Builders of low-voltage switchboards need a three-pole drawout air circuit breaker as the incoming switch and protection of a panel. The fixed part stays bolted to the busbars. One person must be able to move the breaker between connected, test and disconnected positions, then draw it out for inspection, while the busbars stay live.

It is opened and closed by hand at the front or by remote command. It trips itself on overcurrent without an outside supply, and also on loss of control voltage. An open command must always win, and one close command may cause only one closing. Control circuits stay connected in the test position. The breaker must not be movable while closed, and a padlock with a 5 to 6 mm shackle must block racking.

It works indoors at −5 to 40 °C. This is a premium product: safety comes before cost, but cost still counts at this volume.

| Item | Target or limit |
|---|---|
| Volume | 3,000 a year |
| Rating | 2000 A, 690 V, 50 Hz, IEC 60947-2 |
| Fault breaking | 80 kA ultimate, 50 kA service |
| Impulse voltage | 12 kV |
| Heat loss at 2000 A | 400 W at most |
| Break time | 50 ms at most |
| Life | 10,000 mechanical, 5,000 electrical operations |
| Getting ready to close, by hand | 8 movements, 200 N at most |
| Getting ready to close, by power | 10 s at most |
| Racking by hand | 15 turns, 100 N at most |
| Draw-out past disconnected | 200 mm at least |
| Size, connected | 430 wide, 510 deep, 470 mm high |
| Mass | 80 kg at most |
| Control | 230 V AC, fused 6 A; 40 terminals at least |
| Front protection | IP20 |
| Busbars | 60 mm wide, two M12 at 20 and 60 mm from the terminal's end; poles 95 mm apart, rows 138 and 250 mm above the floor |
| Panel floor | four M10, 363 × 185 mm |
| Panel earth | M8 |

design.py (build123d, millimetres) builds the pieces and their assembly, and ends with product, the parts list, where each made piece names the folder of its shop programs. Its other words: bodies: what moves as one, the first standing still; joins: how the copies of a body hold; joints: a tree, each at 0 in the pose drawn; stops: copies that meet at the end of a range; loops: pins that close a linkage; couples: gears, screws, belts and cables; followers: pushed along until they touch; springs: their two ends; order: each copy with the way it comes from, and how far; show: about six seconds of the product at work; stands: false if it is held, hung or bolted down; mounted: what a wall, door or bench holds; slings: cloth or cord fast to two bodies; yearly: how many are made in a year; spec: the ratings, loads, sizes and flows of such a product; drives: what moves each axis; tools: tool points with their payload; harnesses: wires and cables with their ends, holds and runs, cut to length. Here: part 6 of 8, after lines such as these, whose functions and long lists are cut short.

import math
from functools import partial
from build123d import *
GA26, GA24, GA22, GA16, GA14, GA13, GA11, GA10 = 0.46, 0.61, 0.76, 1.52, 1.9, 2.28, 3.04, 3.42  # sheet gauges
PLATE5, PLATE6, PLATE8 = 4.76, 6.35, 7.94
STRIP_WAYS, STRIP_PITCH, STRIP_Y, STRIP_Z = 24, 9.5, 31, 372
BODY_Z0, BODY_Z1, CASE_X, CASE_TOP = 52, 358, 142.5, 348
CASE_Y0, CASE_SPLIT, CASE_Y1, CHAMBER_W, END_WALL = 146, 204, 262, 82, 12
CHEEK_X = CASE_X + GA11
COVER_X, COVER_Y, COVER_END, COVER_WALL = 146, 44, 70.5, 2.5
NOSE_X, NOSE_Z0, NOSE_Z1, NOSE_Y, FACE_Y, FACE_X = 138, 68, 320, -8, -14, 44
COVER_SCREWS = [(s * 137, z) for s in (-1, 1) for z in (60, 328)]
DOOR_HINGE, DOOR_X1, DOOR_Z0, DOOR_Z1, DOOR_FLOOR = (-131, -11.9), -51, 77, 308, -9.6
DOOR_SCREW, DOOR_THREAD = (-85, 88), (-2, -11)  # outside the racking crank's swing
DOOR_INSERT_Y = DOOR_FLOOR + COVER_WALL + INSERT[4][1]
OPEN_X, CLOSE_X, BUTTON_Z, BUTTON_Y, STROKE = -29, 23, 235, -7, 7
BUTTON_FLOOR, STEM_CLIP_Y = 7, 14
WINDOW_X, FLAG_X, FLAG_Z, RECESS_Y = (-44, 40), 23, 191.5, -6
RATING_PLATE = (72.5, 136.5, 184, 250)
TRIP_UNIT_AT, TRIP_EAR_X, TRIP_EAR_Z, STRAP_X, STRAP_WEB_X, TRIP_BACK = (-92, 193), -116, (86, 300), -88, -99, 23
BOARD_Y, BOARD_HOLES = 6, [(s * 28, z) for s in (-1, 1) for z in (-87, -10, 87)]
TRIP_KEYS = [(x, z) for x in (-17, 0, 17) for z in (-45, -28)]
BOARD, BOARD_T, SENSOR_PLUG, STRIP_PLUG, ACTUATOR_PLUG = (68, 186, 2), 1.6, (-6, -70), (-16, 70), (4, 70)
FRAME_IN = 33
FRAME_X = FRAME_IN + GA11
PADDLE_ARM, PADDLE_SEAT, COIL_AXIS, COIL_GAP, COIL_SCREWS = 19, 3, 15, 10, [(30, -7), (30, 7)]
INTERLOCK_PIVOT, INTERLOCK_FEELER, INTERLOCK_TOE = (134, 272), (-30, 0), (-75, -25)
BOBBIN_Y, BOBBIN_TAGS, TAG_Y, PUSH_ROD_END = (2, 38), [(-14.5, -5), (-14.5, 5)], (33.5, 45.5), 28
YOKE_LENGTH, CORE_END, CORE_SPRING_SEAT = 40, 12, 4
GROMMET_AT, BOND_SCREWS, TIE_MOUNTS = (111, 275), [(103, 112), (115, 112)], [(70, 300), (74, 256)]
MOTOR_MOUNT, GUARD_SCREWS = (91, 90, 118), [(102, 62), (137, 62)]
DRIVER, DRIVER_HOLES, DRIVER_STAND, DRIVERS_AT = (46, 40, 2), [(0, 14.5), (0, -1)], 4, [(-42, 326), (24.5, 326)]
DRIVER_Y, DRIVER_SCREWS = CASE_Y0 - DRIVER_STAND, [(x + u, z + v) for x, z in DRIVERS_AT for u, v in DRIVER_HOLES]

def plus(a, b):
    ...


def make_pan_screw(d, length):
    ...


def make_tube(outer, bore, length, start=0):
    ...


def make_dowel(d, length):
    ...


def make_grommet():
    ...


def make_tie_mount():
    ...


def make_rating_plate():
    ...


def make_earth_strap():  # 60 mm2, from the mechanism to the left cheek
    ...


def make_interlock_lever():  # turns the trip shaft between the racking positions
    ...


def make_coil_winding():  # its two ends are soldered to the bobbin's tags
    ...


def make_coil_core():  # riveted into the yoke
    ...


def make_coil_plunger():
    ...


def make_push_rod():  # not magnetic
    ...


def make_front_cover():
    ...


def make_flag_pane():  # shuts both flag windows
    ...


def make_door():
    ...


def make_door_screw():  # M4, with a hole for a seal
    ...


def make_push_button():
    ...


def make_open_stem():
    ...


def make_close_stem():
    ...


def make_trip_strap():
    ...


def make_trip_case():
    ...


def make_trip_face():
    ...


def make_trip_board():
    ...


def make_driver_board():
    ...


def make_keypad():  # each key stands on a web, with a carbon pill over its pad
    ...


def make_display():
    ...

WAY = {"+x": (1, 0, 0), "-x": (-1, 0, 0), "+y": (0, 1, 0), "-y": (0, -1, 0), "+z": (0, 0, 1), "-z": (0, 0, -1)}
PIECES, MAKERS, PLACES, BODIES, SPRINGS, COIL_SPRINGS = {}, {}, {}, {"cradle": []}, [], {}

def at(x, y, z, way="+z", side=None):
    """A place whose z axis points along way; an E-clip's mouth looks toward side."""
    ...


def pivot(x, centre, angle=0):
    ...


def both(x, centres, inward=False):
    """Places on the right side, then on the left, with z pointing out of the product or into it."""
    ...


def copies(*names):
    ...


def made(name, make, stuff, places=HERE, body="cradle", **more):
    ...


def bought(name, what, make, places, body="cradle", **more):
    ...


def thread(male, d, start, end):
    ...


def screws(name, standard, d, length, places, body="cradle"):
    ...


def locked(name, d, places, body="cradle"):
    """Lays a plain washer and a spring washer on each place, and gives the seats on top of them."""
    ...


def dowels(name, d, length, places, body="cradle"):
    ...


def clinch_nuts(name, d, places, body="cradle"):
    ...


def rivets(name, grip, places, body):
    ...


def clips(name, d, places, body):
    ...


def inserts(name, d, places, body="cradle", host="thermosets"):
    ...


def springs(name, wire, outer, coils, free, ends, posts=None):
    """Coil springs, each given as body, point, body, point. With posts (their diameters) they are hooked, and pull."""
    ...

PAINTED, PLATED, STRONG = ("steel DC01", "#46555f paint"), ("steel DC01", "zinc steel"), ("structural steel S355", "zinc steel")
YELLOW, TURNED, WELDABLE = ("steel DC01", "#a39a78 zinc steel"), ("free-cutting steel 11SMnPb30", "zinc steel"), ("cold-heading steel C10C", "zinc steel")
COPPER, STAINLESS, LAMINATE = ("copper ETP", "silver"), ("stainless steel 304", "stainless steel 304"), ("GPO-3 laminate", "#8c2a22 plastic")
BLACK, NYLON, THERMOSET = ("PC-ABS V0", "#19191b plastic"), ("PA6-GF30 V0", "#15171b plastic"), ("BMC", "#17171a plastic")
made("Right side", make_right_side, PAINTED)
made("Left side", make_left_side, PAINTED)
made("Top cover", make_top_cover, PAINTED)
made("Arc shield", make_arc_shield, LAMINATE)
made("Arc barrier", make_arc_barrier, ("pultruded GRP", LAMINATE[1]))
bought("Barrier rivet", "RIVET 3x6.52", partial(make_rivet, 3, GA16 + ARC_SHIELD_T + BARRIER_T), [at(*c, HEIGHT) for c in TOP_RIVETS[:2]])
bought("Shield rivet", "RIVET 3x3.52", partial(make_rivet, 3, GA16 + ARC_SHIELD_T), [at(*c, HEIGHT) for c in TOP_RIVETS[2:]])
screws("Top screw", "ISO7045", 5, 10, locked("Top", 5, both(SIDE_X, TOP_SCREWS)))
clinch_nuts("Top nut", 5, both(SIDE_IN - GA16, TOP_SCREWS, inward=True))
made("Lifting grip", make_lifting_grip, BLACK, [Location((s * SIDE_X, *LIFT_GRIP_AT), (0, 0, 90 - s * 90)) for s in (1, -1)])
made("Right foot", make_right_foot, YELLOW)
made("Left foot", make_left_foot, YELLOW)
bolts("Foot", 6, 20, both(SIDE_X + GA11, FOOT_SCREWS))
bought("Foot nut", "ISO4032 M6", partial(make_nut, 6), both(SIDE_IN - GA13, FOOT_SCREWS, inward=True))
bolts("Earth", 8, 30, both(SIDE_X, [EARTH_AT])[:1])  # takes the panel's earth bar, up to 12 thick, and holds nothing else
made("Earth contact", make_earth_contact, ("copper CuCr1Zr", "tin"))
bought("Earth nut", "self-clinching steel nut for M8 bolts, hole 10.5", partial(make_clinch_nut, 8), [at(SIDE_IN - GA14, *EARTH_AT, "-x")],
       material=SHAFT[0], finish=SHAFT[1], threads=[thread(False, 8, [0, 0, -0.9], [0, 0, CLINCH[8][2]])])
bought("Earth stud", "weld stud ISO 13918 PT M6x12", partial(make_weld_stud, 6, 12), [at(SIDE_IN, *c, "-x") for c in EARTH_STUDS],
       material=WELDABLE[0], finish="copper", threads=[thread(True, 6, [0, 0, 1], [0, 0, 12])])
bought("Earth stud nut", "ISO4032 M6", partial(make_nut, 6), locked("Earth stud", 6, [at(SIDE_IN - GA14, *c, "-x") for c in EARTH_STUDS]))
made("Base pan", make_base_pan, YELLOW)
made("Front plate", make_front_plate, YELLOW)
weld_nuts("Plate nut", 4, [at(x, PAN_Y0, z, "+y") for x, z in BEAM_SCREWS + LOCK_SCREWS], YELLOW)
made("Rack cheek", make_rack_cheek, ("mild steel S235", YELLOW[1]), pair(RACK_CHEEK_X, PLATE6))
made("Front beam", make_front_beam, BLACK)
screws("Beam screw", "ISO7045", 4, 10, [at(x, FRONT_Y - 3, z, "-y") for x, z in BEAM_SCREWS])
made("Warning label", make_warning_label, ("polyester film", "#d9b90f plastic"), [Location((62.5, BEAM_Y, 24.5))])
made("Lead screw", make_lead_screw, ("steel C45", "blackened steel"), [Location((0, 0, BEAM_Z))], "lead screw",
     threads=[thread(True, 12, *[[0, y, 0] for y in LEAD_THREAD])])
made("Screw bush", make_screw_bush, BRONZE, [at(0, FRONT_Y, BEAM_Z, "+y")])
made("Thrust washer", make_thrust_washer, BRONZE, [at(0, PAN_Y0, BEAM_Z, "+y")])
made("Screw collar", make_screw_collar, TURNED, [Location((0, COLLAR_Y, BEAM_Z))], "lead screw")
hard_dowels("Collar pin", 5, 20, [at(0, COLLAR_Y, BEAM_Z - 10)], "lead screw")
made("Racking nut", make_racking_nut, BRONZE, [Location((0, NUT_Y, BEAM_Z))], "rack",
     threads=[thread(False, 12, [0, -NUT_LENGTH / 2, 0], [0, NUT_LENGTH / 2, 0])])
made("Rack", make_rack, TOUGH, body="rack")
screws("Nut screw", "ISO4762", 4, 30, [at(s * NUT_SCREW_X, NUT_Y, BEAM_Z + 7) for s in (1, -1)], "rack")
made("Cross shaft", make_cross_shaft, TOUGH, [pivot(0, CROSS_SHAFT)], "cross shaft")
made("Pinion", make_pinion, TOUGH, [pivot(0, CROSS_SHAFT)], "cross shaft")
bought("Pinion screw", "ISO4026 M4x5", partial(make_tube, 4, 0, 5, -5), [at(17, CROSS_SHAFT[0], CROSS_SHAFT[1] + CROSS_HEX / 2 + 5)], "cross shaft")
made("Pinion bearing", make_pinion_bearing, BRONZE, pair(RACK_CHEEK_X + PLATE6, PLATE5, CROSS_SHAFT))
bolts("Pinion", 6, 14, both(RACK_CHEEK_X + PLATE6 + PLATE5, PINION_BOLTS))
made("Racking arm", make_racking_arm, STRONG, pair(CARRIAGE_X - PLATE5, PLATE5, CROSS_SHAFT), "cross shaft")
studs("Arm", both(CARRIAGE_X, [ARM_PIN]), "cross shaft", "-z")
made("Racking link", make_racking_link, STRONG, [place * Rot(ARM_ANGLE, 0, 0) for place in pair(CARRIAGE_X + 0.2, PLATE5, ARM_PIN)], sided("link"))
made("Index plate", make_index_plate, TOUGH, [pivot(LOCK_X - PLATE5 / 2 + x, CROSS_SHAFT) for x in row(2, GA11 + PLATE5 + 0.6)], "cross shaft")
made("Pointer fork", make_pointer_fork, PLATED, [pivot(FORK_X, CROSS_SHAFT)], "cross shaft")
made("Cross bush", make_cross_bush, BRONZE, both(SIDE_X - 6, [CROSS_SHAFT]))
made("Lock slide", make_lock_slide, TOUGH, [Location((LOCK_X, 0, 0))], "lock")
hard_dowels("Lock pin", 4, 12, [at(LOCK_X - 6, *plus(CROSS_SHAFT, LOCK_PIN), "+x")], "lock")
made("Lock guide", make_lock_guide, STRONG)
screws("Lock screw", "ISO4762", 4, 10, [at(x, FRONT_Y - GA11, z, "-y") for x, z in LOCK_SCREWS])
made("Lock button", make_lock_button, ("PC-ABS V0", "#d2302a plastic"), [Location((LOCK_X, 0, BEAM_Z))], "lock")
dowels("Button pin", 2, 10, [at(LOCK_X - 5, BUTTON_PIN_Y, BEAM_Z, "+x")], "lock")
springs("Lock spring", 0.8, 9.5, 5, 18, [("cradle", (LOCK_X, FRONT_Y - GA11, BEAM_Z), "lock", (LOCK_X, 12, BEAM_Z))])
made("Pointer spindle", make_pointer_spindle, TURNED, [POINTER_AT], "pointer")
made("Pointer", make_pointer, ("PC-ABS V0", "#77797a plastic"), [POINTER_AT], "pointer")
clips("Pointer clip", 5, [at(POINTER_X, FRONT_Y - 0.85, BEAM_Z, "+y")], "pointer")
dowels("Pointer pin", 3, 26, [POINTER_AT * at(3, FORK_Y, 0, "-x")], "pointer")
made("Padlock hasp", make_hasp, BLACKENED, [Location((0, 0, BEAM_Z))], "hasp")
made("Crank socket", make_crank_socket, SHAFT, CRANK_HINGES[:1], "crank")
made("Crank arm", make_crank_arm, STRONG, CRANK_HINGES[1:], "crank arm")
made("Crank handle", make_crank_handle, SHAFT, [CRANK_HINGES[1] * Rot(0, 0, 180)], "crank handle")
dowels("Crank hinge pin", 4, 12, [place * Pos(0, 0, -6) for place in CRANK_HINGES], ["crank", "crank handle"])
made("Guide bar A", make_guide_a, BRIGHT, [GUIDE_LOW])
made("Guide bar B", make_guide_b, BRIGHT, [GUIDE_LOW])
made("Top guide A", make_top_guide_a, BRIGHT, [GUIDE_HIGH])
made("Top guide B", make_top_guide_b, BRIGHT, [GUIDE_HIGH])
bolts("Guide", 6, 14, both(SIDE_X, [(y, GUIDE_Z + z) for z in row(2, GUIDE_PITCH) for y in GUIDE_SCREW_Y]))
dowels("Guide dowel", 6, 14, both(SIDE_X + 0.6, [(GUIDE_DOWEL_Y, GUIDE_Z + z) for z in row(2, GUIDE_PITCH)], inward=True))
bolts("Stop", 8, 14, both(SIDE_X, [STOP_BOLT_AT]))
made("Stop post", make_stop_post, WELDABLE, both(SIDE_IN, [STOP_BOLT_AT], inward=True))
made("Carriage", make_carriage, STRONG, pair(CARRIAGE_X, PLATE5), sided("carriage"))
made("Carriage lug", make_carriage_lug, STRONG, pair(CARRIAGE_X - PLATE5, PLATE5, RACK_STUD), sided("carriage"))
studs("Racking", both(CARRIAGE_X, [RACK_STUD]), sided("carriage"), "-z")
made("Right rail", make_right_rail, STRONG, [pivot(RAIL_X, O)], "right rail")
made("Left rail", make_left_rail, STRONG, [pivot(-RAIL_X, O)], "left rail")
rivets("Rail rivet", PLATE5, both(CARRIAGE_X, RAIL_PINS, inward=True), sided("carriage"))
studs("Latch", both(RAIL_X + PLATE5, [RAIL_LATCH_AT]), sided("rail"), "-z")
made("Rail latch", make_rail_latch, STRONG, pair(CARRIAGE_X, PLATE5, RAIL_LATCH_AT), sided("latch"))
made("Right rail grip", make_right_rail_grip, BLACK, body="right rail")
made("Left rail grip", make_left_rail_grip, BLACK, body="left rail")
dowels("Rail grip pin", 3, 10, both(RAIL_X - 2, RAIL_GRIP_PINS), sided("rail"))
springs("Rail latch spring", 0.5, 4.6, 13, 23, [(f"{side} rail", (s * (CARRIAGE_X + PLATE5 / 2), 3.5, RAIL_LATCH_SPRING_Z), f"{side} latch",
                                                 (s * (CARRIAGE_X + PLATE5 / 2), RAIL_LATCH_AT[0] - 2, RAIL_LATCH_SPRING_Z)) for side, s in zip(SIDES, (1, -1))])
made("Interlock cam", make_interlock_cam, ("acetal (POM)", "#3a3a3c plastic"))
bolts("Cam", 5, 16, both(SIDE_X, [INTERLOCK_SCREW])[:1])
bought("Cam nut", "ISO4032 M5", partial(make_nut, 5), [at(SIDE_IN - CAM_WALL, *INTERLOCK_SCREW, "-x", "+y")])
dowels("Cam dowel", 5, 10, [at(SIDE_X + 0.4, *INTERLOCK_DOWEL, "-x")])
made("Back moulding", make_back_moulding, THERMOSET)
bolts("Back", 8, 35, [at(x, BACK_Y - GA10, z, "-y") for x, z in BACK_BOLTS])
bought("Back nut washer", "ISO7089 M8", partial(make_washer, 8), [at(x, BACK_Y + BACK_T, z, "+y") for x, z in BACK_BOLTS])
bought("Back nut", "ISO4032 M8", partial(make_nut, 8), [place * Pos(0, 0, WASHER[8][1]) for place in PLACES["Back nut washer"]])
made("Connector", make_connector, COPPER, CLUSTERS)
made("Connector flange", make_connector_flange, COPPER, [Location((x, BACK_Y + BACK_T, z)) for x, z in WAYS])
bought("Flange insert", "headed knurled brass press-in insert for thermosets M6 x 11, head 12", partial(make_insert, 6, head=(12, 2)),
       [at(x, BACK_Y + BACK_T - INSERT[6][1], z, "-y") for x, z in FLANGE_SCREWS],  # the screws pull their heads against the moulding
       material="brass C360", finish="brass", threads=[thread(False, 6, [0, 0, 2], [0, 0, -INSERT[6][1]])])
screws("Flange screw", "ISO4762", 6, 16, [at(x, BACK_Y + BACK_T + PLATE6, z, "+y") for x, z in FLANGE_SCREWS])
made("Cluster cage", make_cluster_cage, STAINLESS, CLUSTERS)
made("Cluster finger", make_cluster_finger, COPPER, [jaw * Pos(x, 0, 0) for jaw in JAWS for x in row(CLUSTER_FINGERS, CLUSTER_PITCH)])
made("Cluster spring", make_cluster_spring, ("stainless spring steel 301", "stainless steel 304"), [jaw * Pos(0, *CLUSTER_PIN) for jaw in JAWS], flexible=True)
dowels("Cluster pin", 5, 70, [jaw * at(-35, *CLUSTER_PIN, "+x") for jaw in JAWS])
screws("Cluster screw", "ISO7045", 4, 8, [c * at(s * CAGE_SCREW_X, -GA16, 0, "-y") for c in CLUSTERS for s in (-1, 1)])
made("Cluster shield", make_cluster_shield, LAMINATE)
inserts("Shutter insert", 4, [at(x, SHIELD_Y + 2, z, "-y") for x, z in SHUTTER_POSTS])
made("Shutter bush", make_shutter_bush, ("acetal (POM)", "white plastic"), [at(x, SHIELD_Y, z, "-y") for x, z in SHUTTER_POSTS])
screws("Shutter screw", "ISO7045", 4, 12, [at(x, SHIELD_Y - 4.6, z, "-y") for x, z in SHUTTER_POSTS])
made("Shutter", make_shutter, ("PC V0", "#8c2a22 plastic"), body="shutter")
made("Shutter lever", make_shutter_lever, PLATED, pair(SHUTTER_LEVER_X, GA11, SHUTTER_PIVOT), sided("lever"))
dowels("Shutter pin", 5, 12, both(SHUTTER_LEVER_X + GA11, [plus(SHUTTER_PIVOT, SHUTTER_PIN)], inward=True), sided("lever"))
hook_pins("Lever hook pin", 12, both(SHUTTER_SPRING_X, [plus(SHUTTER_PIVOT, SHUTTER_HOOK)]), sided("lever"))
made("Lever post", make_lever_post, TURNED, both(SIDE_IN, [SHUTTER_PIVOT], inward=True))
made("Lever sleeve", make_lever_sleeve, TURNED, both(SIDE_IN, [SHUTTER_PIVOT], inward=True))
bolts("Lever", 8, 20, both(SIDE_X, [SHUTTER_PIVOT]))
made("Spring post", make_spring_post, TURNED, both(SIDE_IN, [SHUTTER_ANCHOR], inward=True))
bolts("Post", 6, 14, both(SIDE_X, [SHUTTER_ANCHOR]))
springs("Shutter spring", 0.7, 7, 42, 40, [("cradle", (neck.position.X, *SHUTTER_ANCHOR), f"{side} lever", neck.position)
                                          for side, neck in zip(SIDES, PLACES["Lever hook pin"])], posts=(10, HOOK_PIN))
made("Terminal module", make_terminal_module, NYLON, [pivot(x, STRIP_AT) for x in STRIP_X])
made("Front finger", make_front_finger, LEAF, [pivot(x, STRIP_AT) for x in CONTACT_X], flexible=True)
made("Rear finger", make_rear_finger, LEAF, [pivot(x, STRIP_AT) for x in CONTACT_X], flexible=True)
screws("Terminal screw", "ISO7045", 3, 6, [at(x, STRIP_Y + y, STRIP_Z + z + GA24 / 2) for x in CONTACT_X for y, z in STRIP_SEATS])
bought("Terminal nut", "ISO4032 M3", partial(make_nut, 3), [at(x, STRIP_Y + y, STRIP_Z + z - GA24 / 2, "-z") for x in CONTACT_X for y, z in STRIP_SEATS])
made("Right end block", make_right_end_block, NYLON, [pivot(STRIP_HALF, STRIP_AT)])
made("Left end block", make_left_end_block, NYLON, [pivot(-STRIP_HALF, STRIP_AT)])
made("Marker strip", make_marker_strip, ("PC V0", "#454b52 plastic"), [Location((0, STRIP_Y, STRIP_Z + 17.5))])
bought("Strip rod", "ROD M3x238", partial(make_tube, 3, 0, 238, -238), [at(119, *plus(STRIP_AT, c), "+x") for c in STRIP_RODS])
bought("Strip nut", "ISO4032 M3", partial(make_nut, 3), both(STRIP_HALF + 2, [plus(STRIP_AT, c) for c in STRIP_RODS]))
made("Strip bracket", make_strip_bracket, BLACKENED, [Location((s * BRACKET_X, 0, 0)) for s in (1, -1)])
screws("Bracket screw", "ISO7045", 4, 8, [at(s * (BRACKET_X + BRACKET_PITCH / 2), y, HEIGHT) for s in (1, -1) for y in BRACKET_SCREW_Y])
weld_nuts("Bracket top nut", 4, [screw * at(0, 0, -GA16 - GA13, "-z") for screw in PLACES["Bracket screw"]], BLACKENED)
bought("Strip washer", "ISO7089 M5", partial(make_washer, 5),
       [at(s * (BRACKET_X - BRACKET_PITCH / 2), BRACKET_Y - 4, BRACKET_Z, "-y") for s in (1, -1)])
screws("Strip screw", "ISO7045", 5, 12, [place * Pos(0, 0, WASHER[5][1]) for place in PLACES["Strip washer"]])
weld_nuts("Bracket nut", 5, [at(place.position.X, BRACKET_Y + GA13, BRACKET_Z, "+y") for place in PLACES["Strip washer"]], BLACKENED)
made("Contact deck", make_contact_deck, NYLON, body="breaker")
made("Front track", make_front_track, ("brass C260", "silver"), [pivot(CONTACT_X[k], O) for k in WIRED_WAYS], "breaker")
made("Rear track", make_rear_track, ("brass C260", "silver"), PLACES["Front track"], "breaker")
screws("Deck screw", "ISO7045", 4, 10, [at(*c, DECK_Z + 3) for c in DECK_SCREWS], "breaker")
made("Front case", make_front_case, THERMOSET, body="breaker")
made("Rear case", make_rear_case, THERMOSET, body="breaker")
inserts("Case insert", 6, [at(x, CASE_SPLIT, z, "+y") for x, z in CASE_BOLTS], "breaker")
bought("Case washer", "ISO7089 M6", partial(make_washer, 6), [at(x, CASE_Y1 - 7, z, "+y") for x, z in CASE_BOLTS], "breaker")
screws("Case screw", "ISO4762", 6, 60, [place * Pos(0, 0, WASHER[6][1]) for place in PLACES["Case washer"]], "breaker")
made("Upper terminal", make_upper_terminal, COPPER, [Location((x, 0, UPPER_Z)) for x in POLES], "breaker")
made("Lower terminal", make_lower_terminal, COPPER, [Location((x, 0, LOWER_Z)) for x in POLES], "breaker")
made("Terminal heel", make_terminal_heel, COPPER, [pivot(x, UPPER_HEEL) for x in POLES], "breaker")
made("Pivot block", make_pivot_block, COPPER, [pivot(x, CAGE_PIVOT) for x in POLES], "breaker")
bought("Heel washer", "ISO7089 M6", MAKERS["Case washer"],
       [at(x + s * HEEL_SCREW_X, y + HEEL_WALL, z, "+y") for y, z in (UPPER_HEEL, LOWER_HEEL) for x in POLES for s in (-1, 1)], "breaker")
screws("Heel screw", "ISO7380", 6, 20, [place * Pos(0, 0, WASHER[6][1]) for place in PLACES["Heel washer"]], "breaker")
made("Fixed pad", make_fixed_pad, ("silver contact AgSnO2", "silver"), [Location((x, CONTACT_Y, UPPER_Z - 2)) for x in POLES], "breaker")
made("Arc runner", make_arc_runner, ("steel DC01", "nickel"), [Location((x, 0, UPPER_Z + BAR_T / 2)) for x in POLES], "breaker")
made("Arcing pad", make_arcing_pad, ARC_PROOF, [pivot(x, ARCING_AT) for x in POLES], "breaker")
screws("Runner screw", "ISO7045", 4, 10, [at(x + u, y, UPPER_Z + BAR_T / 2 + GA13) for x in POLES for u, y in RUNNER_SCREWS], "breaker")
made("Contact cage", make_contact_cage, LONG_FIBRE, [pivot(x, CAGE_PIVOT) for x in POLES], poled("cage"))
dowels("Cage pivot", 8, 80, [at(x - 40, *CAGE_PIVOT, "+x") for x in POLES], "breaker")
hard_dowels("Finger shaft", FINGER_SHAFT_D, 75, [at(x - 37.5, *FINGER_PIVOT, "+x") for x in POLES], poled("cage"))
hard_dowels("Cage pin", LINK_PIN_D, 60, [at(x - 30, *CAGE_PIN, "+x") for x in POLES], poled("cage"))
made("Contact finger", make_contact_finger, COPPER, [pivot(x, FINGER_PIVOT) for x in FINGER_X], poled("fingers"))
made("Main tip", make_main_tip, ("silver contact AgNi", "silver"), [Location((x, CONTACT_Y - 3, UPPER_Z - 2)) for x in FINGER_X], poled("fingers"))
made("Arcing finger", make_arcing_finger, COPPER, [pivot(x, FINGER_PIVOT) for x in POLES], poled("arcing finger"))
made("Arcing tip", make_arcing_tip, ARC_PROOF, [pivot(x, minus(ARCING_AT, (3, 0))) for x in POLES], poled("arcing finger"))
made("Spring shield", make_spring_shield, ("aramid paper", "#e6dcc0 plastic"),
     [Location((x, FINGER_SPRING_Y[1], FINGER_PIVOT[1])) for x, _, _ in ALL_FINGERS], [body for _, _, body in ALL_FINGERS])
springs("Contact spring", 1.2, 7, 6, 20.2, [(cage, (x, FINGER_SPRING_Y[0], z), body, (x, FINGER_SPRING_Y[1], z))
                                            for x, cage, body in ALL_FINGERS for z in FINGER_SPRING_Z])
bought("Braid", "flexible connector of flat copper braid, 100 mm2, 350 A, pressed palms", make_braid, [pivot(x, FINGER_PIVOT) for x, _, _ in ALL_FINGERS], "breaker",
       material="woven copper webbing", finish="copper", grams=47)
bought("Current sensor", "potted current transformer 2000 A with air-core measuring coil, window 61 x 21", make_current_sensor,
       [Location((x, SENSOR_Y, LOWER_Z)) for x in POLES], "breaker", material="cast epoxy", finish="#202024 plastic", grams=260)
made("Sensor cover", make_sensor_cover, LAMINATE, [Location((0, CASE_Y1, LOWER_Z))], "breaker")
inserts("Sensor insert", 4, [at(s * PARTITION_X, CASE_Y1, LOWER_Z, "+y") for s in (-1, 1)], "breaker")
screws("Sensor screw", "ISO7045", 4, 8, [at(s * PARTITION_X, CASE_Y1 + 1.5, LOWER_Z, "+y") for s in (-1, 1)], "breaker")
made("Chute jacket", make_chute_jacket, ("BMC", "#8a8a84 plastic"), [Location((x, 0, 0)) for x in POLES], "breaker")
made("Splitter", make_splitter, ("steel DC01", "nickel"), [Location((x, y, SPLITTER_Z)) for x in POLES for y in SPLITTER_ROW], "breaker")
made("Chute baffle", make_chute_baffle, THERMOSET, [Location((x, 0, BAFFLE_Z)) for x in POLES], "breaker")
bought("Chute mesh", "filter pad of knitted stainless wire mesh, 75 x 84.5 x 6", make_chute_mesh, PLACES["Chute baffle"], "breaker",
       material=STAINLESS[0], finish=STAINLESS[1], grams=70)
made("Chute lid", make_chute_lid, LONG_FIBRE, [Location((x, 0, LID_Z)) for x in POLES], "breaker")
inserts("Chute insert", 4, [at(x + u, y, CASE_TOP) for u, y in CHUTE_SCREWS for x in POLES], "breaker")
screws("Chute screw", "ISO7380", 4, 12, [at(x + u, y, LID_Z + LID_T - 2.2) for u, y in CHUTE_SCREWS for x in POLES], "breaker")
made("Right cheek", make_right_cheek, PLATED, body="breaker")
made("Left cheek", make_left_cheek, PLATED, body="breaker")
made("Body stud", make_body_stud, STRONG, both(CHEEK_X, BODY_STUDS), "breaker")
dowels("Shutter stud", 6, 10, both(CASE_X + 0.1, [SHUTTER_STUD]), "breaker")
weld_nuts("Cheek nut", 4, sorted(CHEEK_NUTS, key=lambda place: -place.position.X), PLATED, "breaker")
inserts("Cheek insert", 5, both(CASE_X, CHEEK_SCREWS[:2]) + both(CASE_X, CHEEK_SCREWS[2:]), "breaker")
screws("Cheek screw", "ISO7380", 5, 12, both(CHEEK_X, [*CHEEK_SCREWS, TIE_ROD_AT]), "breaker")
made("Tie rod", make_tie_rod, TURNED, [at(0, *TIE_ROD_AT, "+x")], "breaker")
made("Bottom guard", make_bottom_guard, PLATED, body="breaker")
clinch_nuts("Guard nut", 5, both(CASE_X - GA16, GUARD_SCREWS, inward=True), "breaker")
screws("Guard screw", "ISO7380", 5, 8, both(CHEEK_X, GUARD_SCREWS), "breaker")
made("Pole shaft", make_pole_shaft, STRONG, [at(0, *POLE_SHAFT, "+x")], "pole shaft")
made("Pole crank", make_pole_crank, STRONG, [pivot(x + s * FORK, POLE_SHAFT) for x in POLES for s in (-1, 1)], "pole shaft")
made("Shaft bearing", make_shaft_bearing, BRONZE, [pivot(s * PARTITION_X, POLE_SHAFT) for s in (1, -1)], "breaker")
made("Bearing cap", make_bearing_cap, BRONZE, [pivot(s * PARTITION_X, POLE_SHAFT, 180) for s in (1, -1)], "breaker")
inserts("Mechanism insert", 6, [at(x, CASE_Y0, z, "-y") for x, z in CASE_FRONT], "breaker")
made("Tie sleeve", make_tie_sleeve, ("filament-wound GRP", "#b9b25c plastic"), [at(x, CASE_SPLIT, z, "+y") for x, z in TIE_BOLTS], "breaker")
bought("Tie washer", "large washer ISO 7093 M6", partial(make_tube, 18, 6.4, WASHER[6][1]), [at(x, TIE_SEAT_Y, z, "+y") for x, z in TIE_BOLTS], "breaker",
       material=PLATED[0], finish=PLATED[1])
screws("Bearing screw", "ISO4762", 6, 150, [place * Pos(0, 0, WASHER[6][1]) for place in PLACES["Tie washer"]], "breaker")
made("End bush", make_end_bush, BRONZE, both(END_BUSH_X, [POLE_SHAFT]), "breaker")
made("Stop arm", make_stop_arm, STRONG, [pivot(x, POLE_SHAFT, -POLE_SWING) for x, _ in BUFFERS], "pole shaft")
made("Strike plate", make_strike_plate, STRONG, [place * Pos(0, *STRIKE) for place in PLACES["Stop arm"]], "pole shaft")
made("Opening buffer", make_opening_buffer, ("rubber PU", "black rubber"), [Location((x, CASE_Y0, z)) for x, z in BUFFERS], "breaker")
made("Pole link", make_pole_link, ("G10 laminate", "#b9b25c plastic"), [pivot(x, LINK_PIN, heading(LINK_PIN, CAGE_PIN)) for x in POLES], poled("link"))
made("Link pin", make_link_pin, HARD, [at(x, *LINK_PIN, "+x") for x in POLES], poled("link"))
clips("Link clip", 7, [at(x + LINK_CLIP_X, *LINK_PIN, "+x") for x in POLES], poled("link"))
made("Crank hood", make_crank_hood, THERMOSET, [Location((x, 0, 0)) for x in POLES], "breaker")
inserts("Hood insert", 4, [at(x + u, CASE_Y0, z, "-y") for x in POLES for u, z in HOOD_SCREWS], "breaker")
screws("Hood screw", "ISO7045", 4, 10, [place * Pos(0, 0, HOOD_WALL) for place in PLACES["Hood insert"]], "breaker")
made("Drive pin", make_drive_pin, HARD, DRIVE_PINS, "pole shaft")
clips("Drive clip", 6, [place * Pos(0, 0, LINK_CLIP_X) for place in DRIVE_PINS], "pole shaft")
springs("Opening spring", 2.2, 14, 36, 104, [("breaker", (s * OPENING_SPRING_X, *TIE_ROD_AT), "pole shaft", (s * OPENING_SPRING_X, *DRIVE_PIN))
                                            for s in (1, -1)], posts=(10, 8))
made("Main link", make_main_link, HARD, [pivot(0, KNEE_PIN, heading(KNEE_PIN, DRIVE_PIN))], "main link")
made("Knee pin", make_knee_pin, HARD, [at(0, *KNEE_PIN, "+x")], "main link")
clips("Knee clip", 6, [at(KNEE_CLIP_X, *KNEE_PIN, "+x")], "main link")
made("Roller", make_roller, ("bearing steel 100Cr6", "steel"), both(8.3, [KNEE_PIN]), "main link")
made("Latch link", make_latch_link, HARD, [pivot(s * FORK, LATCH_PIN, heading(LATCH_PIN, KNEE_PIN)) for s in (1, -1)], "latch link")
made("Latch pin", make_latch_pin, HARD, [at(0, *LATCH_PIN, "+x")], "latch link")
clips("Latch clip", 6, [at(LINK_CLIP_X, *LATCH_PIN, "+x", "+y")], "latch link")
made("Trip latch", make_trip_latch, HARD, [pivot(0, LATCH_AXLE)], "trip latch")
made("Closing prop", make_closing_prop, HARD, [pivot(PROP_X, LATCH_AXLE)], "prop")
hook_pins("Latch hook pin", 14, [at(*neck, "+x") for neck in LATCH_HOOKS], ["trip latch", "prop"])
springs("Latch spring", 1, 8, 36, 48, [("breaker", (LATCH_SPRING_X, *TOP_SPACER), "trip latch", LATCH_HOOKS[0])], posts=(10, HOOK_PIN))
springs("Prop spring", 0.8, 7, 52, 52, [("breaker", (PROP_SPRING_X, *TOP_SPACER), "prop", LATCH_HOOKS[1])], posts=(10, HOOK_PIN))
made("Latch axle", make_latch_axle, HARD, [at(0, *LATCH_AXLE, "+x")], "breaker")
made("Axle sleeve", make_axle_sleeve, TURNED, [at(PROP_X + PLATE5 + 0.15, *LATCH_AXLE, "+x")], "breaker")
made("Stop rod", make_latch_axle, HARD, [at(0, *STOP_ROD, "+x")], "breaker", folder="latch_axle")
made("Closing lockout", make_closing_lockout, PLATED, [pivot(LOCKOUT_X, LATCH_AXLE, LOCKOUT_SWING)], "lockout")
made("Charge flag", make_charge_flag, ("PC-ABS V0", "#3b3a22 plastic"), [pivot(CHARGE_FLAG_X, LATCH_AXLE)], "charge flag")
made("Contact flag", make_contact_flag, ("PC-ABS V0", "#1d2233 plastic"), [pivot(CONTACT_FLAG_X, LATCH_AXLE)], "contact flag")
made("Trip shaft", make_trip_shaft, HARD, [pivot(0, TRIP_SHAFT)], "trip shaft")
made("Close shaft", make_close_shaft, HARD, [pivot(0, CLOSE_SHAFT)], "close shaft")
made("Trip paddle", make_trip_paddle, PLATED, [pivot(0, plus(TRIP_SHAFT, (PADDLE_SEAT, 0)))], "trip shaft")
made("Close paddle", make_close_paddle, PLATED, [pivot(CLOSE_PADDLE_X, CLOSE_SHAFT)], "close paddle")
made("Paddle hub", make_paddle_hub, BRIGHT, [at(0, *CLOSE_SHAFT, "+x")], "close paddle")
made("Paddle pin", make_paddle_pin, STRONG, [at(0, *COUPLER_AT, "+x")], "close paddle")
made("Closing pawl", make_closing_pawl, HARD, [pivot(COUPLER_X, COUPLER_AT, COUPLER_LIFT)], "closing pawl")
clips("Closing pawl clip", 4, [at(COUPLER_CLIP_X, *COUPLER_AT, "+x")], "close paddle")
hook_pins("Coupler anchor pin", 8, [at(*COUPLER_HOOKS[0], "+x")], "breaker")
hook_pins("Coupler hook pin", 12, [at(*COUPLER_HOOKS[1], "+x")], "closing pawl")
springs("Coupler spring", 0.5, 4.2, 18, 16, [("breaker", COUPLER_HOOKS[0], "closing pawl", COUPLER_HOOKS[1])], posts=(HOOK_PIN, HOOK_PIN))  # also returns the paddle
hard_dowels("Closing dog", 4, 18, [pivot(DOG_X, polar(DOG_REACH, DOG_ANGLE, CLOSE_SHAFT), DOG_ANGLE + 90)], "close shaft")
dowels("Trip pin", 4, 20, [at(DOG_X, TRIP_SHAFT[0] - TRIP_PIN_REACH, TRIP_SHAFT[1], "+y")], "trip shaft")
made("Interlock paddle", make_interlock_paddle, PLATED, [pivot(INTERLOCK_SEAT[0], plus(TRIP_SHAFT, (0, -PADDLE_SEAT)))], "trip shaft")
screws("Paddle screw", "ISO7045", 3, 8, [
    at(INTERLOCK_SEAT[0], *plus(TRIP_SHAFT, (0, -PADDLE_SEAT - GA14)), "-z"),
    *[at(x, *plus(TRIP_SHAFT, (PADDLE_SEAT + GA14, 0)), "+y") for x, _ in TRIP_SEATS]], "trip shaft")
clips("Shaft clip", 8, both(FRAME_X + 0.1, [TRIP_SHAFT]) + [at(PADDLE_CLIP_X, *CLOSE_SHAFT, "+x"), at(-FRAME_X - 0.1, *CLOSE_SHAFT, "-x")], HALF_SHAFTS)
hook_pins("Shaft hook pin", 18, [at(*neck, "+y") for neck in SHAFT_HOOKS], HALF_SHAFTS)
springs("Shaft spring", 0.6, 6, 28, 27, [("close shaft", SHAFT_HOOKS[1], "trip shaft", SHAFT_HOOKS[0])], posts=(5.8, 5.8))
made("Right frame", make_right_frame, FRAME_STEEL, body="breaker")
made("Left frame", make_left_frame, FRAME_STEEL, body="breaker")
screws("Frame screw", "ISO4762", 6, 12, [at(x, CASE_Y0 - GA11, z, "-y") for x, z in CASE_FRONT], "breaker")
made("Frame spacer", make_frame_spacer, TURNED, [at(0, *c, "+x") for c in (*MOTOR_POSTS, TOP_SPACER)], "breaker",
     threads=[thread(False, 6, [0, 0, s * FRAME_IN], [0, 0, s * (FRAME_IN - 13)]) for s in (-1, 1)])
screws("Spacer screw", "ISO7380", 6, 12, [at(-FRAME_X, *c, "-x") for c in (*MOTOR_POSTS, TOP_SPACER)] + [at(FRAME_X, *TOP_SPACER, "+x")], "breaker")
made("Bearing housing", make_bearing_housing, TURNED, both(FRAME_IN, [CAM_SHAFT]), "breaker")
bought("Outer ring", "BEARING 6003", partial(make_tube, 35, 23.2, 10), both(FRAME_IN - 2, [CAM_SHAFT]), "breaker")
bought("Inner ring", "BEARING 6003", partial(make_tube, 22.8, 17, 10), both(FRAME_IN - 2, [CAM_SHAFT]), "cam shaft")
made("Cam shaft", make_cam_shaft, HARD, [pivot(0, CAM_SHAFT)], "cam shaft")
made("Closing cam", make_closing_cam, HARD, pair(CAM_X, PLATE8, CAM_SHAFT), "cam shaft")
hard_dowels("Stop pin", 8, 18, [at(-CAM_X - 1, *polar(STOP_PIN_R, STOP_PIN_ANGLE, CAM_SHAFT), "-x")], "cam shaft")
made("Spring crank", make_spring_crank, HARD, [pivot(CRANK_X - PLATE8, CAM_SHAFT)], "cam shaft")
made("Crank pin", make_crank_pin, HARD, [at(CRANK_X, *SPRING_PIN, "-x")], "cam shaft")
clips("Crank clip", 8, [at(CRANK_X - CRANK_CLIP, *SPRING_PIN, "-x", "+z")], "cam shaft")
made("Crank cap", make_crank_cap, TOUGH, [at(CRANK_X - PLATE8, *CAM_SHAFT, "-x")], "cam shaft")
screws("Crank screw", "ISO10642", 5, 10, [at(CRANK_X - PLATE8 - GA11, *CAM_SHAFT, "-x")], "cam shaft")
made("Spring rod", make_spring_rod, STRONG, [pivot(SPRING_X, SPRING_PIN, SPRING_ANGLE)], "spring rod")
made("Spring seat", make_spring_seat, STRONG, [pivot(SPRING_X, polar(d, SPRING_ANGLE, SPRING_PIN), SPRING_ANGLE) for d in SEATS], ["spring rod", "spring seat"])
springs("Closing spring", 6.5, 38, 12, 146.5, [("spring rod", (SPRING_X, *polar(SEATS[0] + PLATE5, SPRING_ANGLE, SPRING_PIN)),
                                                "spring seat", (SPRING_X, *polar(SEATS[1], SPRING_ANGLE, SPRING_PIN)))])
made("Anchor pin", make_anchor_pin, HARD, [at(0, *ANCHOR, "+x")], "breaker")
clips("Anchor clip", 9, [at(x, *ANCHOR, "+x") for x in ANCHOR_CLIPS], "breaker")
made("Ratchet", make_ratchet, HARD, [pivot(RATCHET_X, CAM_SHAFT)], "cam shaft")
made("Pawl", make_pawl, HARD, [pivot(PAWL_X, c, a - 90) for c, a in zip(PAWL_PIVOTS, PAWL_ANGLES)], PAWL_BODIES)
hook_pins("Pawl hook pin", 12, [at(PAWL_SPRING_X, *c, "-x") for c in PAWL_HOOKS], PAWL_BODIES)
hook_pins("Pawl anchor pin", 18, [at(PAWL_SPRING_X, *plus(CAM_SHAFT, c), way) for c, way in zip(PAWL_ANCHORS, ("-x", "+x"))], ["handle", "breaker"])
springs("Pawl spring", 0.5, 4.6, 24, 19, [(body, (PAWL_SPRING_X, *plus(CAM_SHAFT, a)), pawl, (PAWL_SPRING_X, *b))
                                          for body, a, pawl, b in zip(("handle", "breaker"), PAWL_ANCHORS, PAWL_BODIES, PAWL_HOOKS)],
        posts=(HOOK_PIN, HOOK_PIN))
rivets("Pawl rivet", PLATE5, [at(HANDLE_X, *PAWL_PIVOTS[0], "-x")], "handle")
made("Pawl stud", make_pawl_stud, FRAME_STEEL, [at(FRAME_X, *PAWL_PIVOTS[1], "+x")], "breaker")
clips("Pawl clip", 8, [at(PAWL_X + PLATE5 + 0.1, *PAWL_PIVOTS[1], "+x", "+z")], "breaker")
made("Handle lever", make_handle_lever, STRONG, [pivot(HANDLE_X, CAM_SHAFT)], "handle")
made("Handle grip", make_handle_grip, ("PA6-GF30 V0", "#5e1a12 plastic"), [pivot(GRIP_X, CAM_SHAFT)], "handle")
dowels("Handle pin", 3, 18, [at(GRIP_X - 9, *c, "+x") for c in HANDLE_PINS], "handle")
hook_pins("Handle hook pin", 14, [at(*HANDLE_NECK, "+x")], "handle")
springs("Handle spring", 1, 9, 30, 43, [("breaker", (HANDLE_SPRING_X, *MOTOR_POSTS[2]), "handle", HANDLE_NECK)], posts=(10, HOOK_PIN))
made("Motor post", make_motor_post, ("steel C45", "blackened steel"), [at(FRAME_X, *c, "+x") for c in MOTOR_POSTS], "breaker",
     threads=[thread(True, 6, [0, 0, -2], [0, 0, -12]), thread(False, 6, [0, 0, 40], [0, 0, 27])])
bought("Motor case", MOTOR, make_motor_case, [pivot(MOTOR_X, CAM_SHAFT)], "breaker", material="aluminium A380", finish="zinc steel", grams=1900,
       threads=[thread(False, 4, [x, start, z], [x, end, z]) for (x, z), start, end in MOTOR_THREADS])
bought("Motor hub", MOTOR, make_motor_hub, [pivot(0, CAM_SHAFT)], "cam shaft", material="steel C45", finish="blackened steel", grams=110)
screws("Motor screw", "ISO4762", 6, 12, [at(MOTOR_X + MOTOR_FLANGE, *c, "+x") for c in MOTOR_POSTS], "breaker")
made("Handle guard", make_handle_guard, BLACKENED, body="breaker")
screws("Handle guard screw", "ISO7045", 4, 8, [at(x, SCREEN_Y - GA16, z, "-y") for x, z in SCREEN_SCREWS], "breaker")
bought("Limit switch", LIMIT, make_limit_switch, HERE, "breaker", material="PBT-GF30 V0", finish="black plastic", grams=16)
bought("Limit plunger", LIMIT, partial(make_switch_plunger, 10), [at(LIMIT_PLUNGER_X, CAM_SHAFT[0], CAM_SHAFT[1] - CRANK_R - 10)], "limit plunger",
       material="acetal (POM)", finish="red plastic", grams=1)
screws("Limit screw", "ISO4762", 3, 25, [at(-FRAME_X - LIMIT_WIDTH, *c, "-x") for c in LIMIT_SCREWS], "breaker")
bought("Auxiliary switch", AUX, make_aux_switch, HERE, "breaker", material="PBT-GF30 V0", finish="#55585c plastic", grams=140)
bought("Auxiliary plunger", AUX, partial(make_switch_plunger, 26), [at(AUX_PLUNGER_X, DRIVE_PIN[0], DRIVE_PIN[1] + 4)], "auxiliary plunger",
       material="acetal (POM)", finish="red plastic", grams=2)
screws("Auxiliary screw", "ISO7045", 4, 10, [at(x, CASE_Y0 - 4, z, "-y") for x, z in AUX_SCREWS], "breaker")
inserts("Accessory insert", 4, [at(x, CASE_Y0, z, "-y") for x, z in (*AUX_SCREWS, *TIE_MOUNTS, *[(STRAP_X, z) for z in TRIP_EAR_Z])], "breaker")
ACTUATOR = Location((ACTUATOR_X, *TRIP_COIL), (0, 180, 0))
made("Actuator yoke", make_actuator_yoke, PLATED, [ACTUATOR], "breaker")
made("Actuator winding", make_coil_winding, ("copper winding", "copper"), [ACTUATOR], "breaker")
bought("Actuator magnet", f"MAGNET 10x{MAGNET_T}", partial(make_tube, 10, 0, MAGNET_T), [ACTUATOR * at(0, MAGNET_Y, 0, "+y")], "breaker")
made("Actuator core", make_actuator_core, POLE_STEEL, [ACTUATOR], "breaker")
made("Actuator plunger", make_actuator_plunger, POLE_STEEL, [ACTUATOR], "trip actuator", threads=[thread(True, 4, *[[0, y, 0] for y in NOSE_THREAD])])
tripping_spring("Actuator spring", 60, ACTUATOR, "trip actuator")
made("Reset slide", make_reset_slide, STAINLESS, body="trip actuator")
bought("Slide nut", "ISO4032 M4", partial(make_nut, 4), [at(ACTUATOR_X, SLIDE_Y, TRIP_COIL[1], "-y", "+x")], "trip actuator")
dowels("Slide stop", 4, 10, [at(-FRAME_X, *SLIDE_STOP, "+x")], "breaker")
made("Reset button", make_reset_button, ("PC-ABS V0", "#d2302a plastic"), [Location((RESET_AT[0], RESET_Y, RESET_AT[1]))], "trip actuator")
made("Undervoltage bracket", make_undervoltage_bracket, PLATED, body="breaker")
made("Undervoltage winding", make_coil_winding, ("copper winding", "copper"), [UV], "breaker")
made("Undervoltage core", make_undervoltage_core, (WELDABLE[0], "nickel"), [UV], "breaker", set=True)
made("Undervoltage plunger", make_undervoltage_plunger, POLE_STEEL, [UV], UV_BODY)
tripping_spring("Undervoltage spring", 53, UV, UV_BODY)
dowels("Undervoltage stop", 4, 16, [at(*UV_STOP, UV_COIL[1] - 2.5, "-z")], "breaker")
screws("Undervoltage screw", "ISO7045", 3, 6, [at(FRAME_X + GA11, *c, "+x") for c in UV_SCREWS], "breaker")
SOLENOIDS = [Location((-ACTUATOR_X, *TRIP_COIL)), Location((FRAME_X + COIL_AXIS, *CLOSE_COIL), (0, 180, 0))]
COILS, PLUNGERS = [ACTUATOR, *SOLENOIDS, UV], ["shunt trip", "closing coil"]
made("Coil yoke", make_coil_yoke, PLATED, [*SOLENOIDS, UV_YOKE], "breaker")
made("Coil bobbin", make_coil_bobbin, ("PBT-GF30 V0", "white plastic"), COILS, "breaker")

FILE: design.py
bought("Bobbin tag", "knurled terminal pin 1 x 12, tinned brass", partial(make_dowel, 1, TAG_Y[1] - TAG_Y[0]),
       [c * at(x, TAG_Y[0], z, "+y") for c in COILS for x, z in BOBBIN_TAGS], "breaker", material="brass C260", finish="tin")
made("Release winding", make_coil_winding, ("copper winding", "copper"), SOLENOIDS, "breaker")
made("Coil core", make_coil_core, WELDABLE, SOLENOIDS, "breaker", set=True)
made("Coil plunger", make_coil_plunger, TURNED, SOLENOIDS, PLUNGERS)
made("Push rod", make_push_rod, STAINLESS, SOLENOIDS, PLUNGERS)
clips("Plunger clip", 3.2, [c * at(0, 0, 0, "-y") for c in SOLENOIDS], PLUNGERS)
springs("Plunger spring", 0.5, 6.4, 8, 19, [("breaker", (c * Pos(0, CORE_SPRING_SEAT, 0)).position, body, (c * Pos(0, CORE_END + STROKE, 0)).position)
                                            for c, body in zip(SOLENOIDS, PLUNGERS)])
COIL_SEATS = [c * at(COIL_AXIS + GA11, *s, "+x") for c in (ACTUATOR, *PLACES["Coil yoke"]) for s in COIL_SCREWS]
clinch_nuts("Yoke nut", 3, [seat * at(0, 0, -GA11 - GA14, "-z") for seat in COIL_SEATS], "breaker")
screws("Coil screw", "ISO7380", 3, 8, locked("Coil", 3, COIL_SEATS, "breaker"), "breaker")
made("Driver board", make_driver_board, ("FR4", "green"), [at(x, DRIVER_Y, z, "-y", "+x") for x, z in DRIVERS_AT], "breaker")
inserts("Driver insert", 3, [at(x, DRIVER_Y, z, "-y") for x, z in DRIVER_SCREWS], "breaker")
screws("Driver screw", "ISO7045", 3, 6, [at(x, DRIVER_Y - BOARD_T, z, "-y") for x, z in DRIVER_SCREWS], "breaker")

# Racking interlock
made("Interlock lever", make_interlock_lever, PLATED, [pivot(CASE_X - PLATE5 - 0.2, INTERLOCK_PIVOT)], "interlock")
rivets("Interlock rivet", GA11, [at(CASE_X, *INTERLOCK_PIVOT, "-x")], "breaker")
dowels("Feeler pin", 5, 16, [at(CASE_X - PLATE5 - 0.2, *plus(INTERLOCK_PIVOT, INTERLOCK_FEELER), "+x")], "interlock")
dowels("Toe pin", 4, 20, [at(CASE_X - 0.3, *plus(INTERLOCK_PIVOT, INTERLOCK_TOE), "-x")], "interlock")

# Cover, buttons and trip unit
TRIP_UNIT = [Location((TRIP_UNIT_AT[0], 0, TRIP_UNIT_AT[1]))]
BUTTONS, BUTTON_X = ["open button", "close button"], (OPEN_X, CLOSE_X)
made("Front cover", make_front_cover, ("PC-ABS V0", "#303134 plastic"), body="breaker")
screws("Cover screw", "ISO7045", 4, 10, [at(x, COVER_END - 3, z, "-y") for x, z in COVER_SCREWS], "breaker")
made("Rating plate", make_rating_plate, ("aluminium 1050-H14", "#55585e paint"),
     [Location((sum(RATING_PLATE[:2]) / 2, NOSE_Y, sum(RATING_PLATE[2:]) / 2))], "breaker")
made("Flag pane", make_flag_pane, ("PC V0", "clear"), [Location((0, RECESS_Y + COVER_WALL, FLAG_Z), (0, 0, 180))], "breaker")
made("Door", make_door, ("PC V0", "#2a2829 plastic"), body="door")
bought("Door pin", "knurled hinge pin 2 x 6", partial(make_dowel, 2, 6), [at(*DOOR_HINGE, z - 3) for z in (DOOR_Z0, DOOR_Z1)], "door",
       material=STAINLESS[0], finish=STAINLESS[1])
inserts("Door insert", 4, [at(DOOR_SCREW[0], DOOR_INSERT_Y, DOOR_SCREW[1], "+y")], "breaker", "thermoplastics")
made("Door screw", make_door_screw, ("brass C360", "brass"), [at(DOOR_SCREW[0], FACE_Y, DOOR_SCREW[1], "-y")], "door screw",
     threads=[thread(True, 4, *[[0, 0, z] for z in DOOR_THREAD])])
made("Open button", make_push_button, ("PC-ABS V0", "#7a1216 plastic"), [Location((OPEN_X, BUTTON_Y, BUTTON_Z))], "open button", folder="push_button")
made("Close button", make_push_button, ("PC-ABS V0", "#0c5238 plastic"), [Location((CLOSE_X, BUTTON_Y, BUTTON_Z))], "close button", folder="push_button")
made("Open stem", make_open_stem, TURNED, PLACES["Open button"], "open button")
made("Close stem", make_close_stem, TURNED, PLACES["Close button"], "close button")
clips("Stem clip", 5, [at(x, STEM_CLIP_Y, BUTTON_Z, "+y") for x in BUTTON_X], BUTTONS)
springs("Button spring", 0.7, 11, 3, 15, [("breaker", (x, BUTTON_FLOOR, BUTTON_Z), body, (x, BUTTON_Y + 2, BUTTON_Z)) for x, body in zip(BUTTON_X, BUTTONS)])
made("Trip strap", make_trip_strap, PLATED, [Location((0, 0, z)) for z in TRIP_EAR_Z], "breaker")
clinch_nuts("Strap nut", 4, [at(TRIP_EAR_X, TRIP_BACK + GA14, z, "+y") for z in TRIP_EAR_Z], "breaker")
screws("Strap screw", "ISO7045", 4, 8, [at(STRAP_X, CASE_Y0 - GA14, z, "-y") for z in TRIP_EAR_Z], "breaker")
made("Trip case", make_trip_case, BLACK, TRIP_UNIT, "breaker")
made("Trip face", make_trip_face, ("PC-ABS V0", "#55585c plastic"), TRIP_UNIT, "breaker")
made("Trip board", make_trip_board, ("FR4", "green"), [TRIP_UNIT[0] * at(0, BOARD_Y, 0, "+y", "-x")], "breaker")
made("Keypad", make_keypad, ("silicone", "grey rubber"), TRIP_UNIT, "breaker")
bought("Key pill", "conductive carbon-silicone contact pill 5 x 0.3", partial(make_tube, 5, 0, 0.3),
       [TRIP_UNIT[0] * at(x, BOARD_Y - 0.7, z, "+y") for x, z in TRIP_KEYS], "breaker", material="silicone", finish="black rubber")
bought("Display", "graphic LCD module 128 x 64, 3.3 V 0.1 W", make_display, TRIP_UNIT, "breaker", material="glass", finish="#7f9474 plastic", grams=22)
bought("Board screw", "TAPPING 2.9x9.5", partial(make_pan_screw, 2.9, 9.5),
       [TRIP_UNIT[0] * at(x, BOARD_Y + BOARD_T + 2, z, "+y") for x, z in BOARD_HOLES], "breaker")
screws("Trip unit screw", "ISO7045", 4, 8, [at(TRIP_EAR_X, TRIP_BACK - 2.5, z, "-y") for z in TRIP_EAR_Z], "breaker")

# What holds the wiring, and what earths the mechanism
bought("Grommet", "rubber grommet for a 9.5 hole in 3 mm sheet, bore 6.4", make_grommet, both(FRAME_IN, [GROMMET_AT]), "breaker",
       material="rubber", finish="black rubber")
bought("Tie mount", "screw-on cable tie mount 22 x 16, M4", make_tie_mount, [*[at(x, CASE_Y0, z, "-y") for x, z in TIE_MOUNTS], at(*MOTOR_MOUNT, "+y")],
       "breaker", material="PA6 V0", finish="white plastic")
screws("Mount screw", "ISO7045", 4, 8, [place * Pos(0, 0, 2) for place in PLACES["Tie mount"]], "breaker")
made("Earth strap", make_earth_strap, (COPPER[0], "tin"), body="breaker")
screws("Bond screw", "ISO7380", 5, 10, [at(x, *c, "-x") for x in (-FRAME_X - GA11, -CHEEK_X) for c in BOND_SCREWS], "breaker")
clinch_nuts("Bond nut", 5, [screw * at(0, 0, -2 * GA11, "-z") for screw in PLACES["Bond screw"]], "breaker")


def placed(name):
    piece = MAKERS[name]()
    return [place * piece for place in PLACES[name]]


def named(*names):
    """Copies and groups; a piece's name stands for all its copies."""
    return [c for n in names for c in (n if isinstance(n, list) else copies(n) if n in PIECES else [n])]


def share(name, k, parts):
    """The copies of a piece that belong to the k-th of several like poles, sides or clusters."""
    size = len(PLACES[name]) // parts
    return copies(name)[k * size:(k + 1) * size]


# ---------------------------------------------------------------- joins
def joins(how, *pairs):
    """Shares the copies of the first piece of each pair out over those of the second."""
    return [[copy, named(b)[k * len(named(b)) // len(named(a))], how] for a, b in pairs for k, copy in enumerate(named(a))]


SIDE_PLATES, CHEEKS, CASES = copies("Right side", "Left side"), copies("Right cheek", "Left cheek"), copies("Front case", "Rear case")
GUIDES, RAILS = copies("Guide bar A", "Top guide B", "Guide bar B", "Top guide A"), copies("Right rail", "Left rail")
WINDINGS = copies("Actuator winding", "Release winding", "Undervoltage winding")
FINGER_ROWS = [[*share("Contact finger", 2 * k, 6), f"Arcing finger-{k + 1}", *share("Contact finger", 2 * k + 1, 6)] for k in range(3)]
JOINS = [
    # Steel is MIG welded in jigs, the carriages' lugs through their holes; nuts and braids are resistance welded
    *joins("weld", ("Front plate", "Base pan"), ("Rack cheek", "Base pan"), ("Rack cheek", "Front plate"), ("Racking arm", "Cross shaft"),
           ("Index plate", "Cross shaft"), ("Pointer fork", "Cross shaft"), ("Carriage lug", "Carriage"), ("Racking stud", "Carriage lug"),
           ("Arm stud", "Racking arm"), ("Latch stud", RAILS), ("Body stud", CHEEKS),
           ("Pole crank", "Pole shaft"), ("Stop arm", "Pole shaft"), ("Strike plate", "Stop arm"), ("Pawl stud", "Right frame"), ("Spring seat-1", "Spring rod"),
           ("Bracket nut", "Strip bracket"), ("Bracket top nut", "Strip bracket"), ("Plate nut", "Front plate"), ("Cheek nut", CHEEKS),
           ("Earth stud", "Right side"), ("Braid", "Lower terminal"), ("Braid", named(*FINGER_ROWS))),
    *joins("braze", ("Connector flange", "Connector"), ("Terminal heel", "Upper terminal"), ("Fixed pad", "Upper terminal"),
           ("Pivot block", "Lower terminal"), ("Main tip", "Contact finger"), ("Arcing tip", "Arcing finger"), ("Arcing pad", "Arc runner"),
           ("Paddle hub", "Close paddle"), ("Paddle pin", "Close paddle")),
    *joins("press", ("Top nut", "Top cover"), ("Screw bush", "Front plate"), ("Cross bush", SIDE_PLATES), ("Lock pin", "Lock slide"),
           ("Button pin", "Lock slide"), ("Pointer", "Pointer spindle"), ("Pointer pin", "Pointer spindle"),
           ("Crank hinge pin", copies("Crank socket", "Crank handle")), ("Shutter stud", CHEEKS), ("Bond nut", copies("Left frame", "Earth strap")),
           ("Guide dowel", GUIDES), ("Lock button", "Lock slide"), ("Rail grip pin", RAILS), ("Cam dowel", "Right side"),
           ("Flange insert", "Back moulding"), ("Shutter insert", "Back moulding"), ("Cluster pin", "Cluster cage"), ("Shutter pin", "Shutter lever"),
           ("Lever hook pin", "Shutter lever"), ("Collar pin", "Lead screw"), ("Case insert", "Front case"), ("Chute insert", CASES),
           ("Cheek insert", CASES), ("Sensor insert", "Rear case"), ("Mechanism insert", "Front case"), ("Accessory insert", "Front case"),
           ("Cage pivot", "Pivot block"), ("Finger shaft", "Contact cage"), ("Cage pin", "Contact cage"), ("End bush", CHEEKS),
           ("Latch hook pin", ["Trip latch-1", "Closing prop-1"]),
           ("Shaft hook pin", ["Trip shaft-1", "Close shaft-1"]), ("Bearing housing", ["Right frame-1", "Left frame-1"]),
           ("Inner ring", "Cam shaft"), ("Closing cam", "Cam shaft"), ("Stop pin", "Closing cam-2"), ("Spring crank", "Cam shaft"),
           ("Crank pin", "Spring crank"), ("Pawl hook pin", "Pawl"), ("Pawl anchor pin", ["Handle lever-1", "Right frame-1"]), ("Handle pin", "Handle lever"),
           ("Handle hook pin", "Handle lever"), ("Guard nut", "Bottom guard"), ("Bobbin tag", "Coil bobbin"), ("Push rod", "Coil plunger"),
           ("Feeler pin", "Interlock lever"), ("Toe pin", "Interlock lever"), ("Door pin", "Door"), ("Door insert", "Front cover"),
           ("Open stem", "Open button"), ("Close stem", "Close button"), ("Slide stop", "Left frame"),
           ("Undervoltage stop", "Undervoltage bracket"), ("Driver insert", "Front case"), ("Strap nut", "Trip strap"),
           ("Coupler anchor pin", "Right frame"), ("Coupler hook pin", "Closing pawl"), ("Closing dog", "Close shaft"), ("Trip pin", "Trip shaft"),
           ("Earth nut", "Earth contact"), ("Hood insert", "Front case"), ("Yoke nut", copies("Actuator yoke", "Coil yoke"))),
    # The windings are wound on their bobbins; their only glue is the impregnating varnish
    *joins("glue", ("Warning label", "Front beam"), ("Rating plate", "Front cover"), ("Opening buffer", "Front case"),
           ("Spring shield", named(*FINGER_ROWS)), (WINDINGS, "Coil bobbin"), ("Actuator magnet", "Actuator yoke"),
           ("Actuator core", "Actuator magnet"), ("Reset button", "Reset slide"), ("Flag pane", "Front cover"), ("Key pill", "Keypad")),
    *joins("glue", (["Terminal module-1", f"Terminal module-{STRIP_WAYS}"], "Marker strip")),
    *joins("stake", ("Rail rivet", "Carriage"), ("Pawl rivet", "Handle lever"), ("Interlock rivet", "Right cheek"),
           (copies("Coil core", "Undervoltage core"), "Coil yoke")),
    *joins("snap", ("Lifting grip", SIDE_PLATES), (copies("Front track", "Rear track"), "Contact deck")),
    *joins("solder", ("Display", "Trip board")),
]


# ---------------------------------------------------------------- motion
def joint(body, kind, on, place, axis, span=None, **more):
    """Each joint has the name of the body that it moves."""
    return {"name": body, "type": kind, "on": on, "moves": body, "at": list(place), "axis": list(WAY.get(axis, axis)),
            **({"range": list(span)} if span else {}), **more}


def hinge(body, on, x, centre, span=None, **more):
    return joint(body, "hinge", on, (x, *centre), "+x", span, **more)
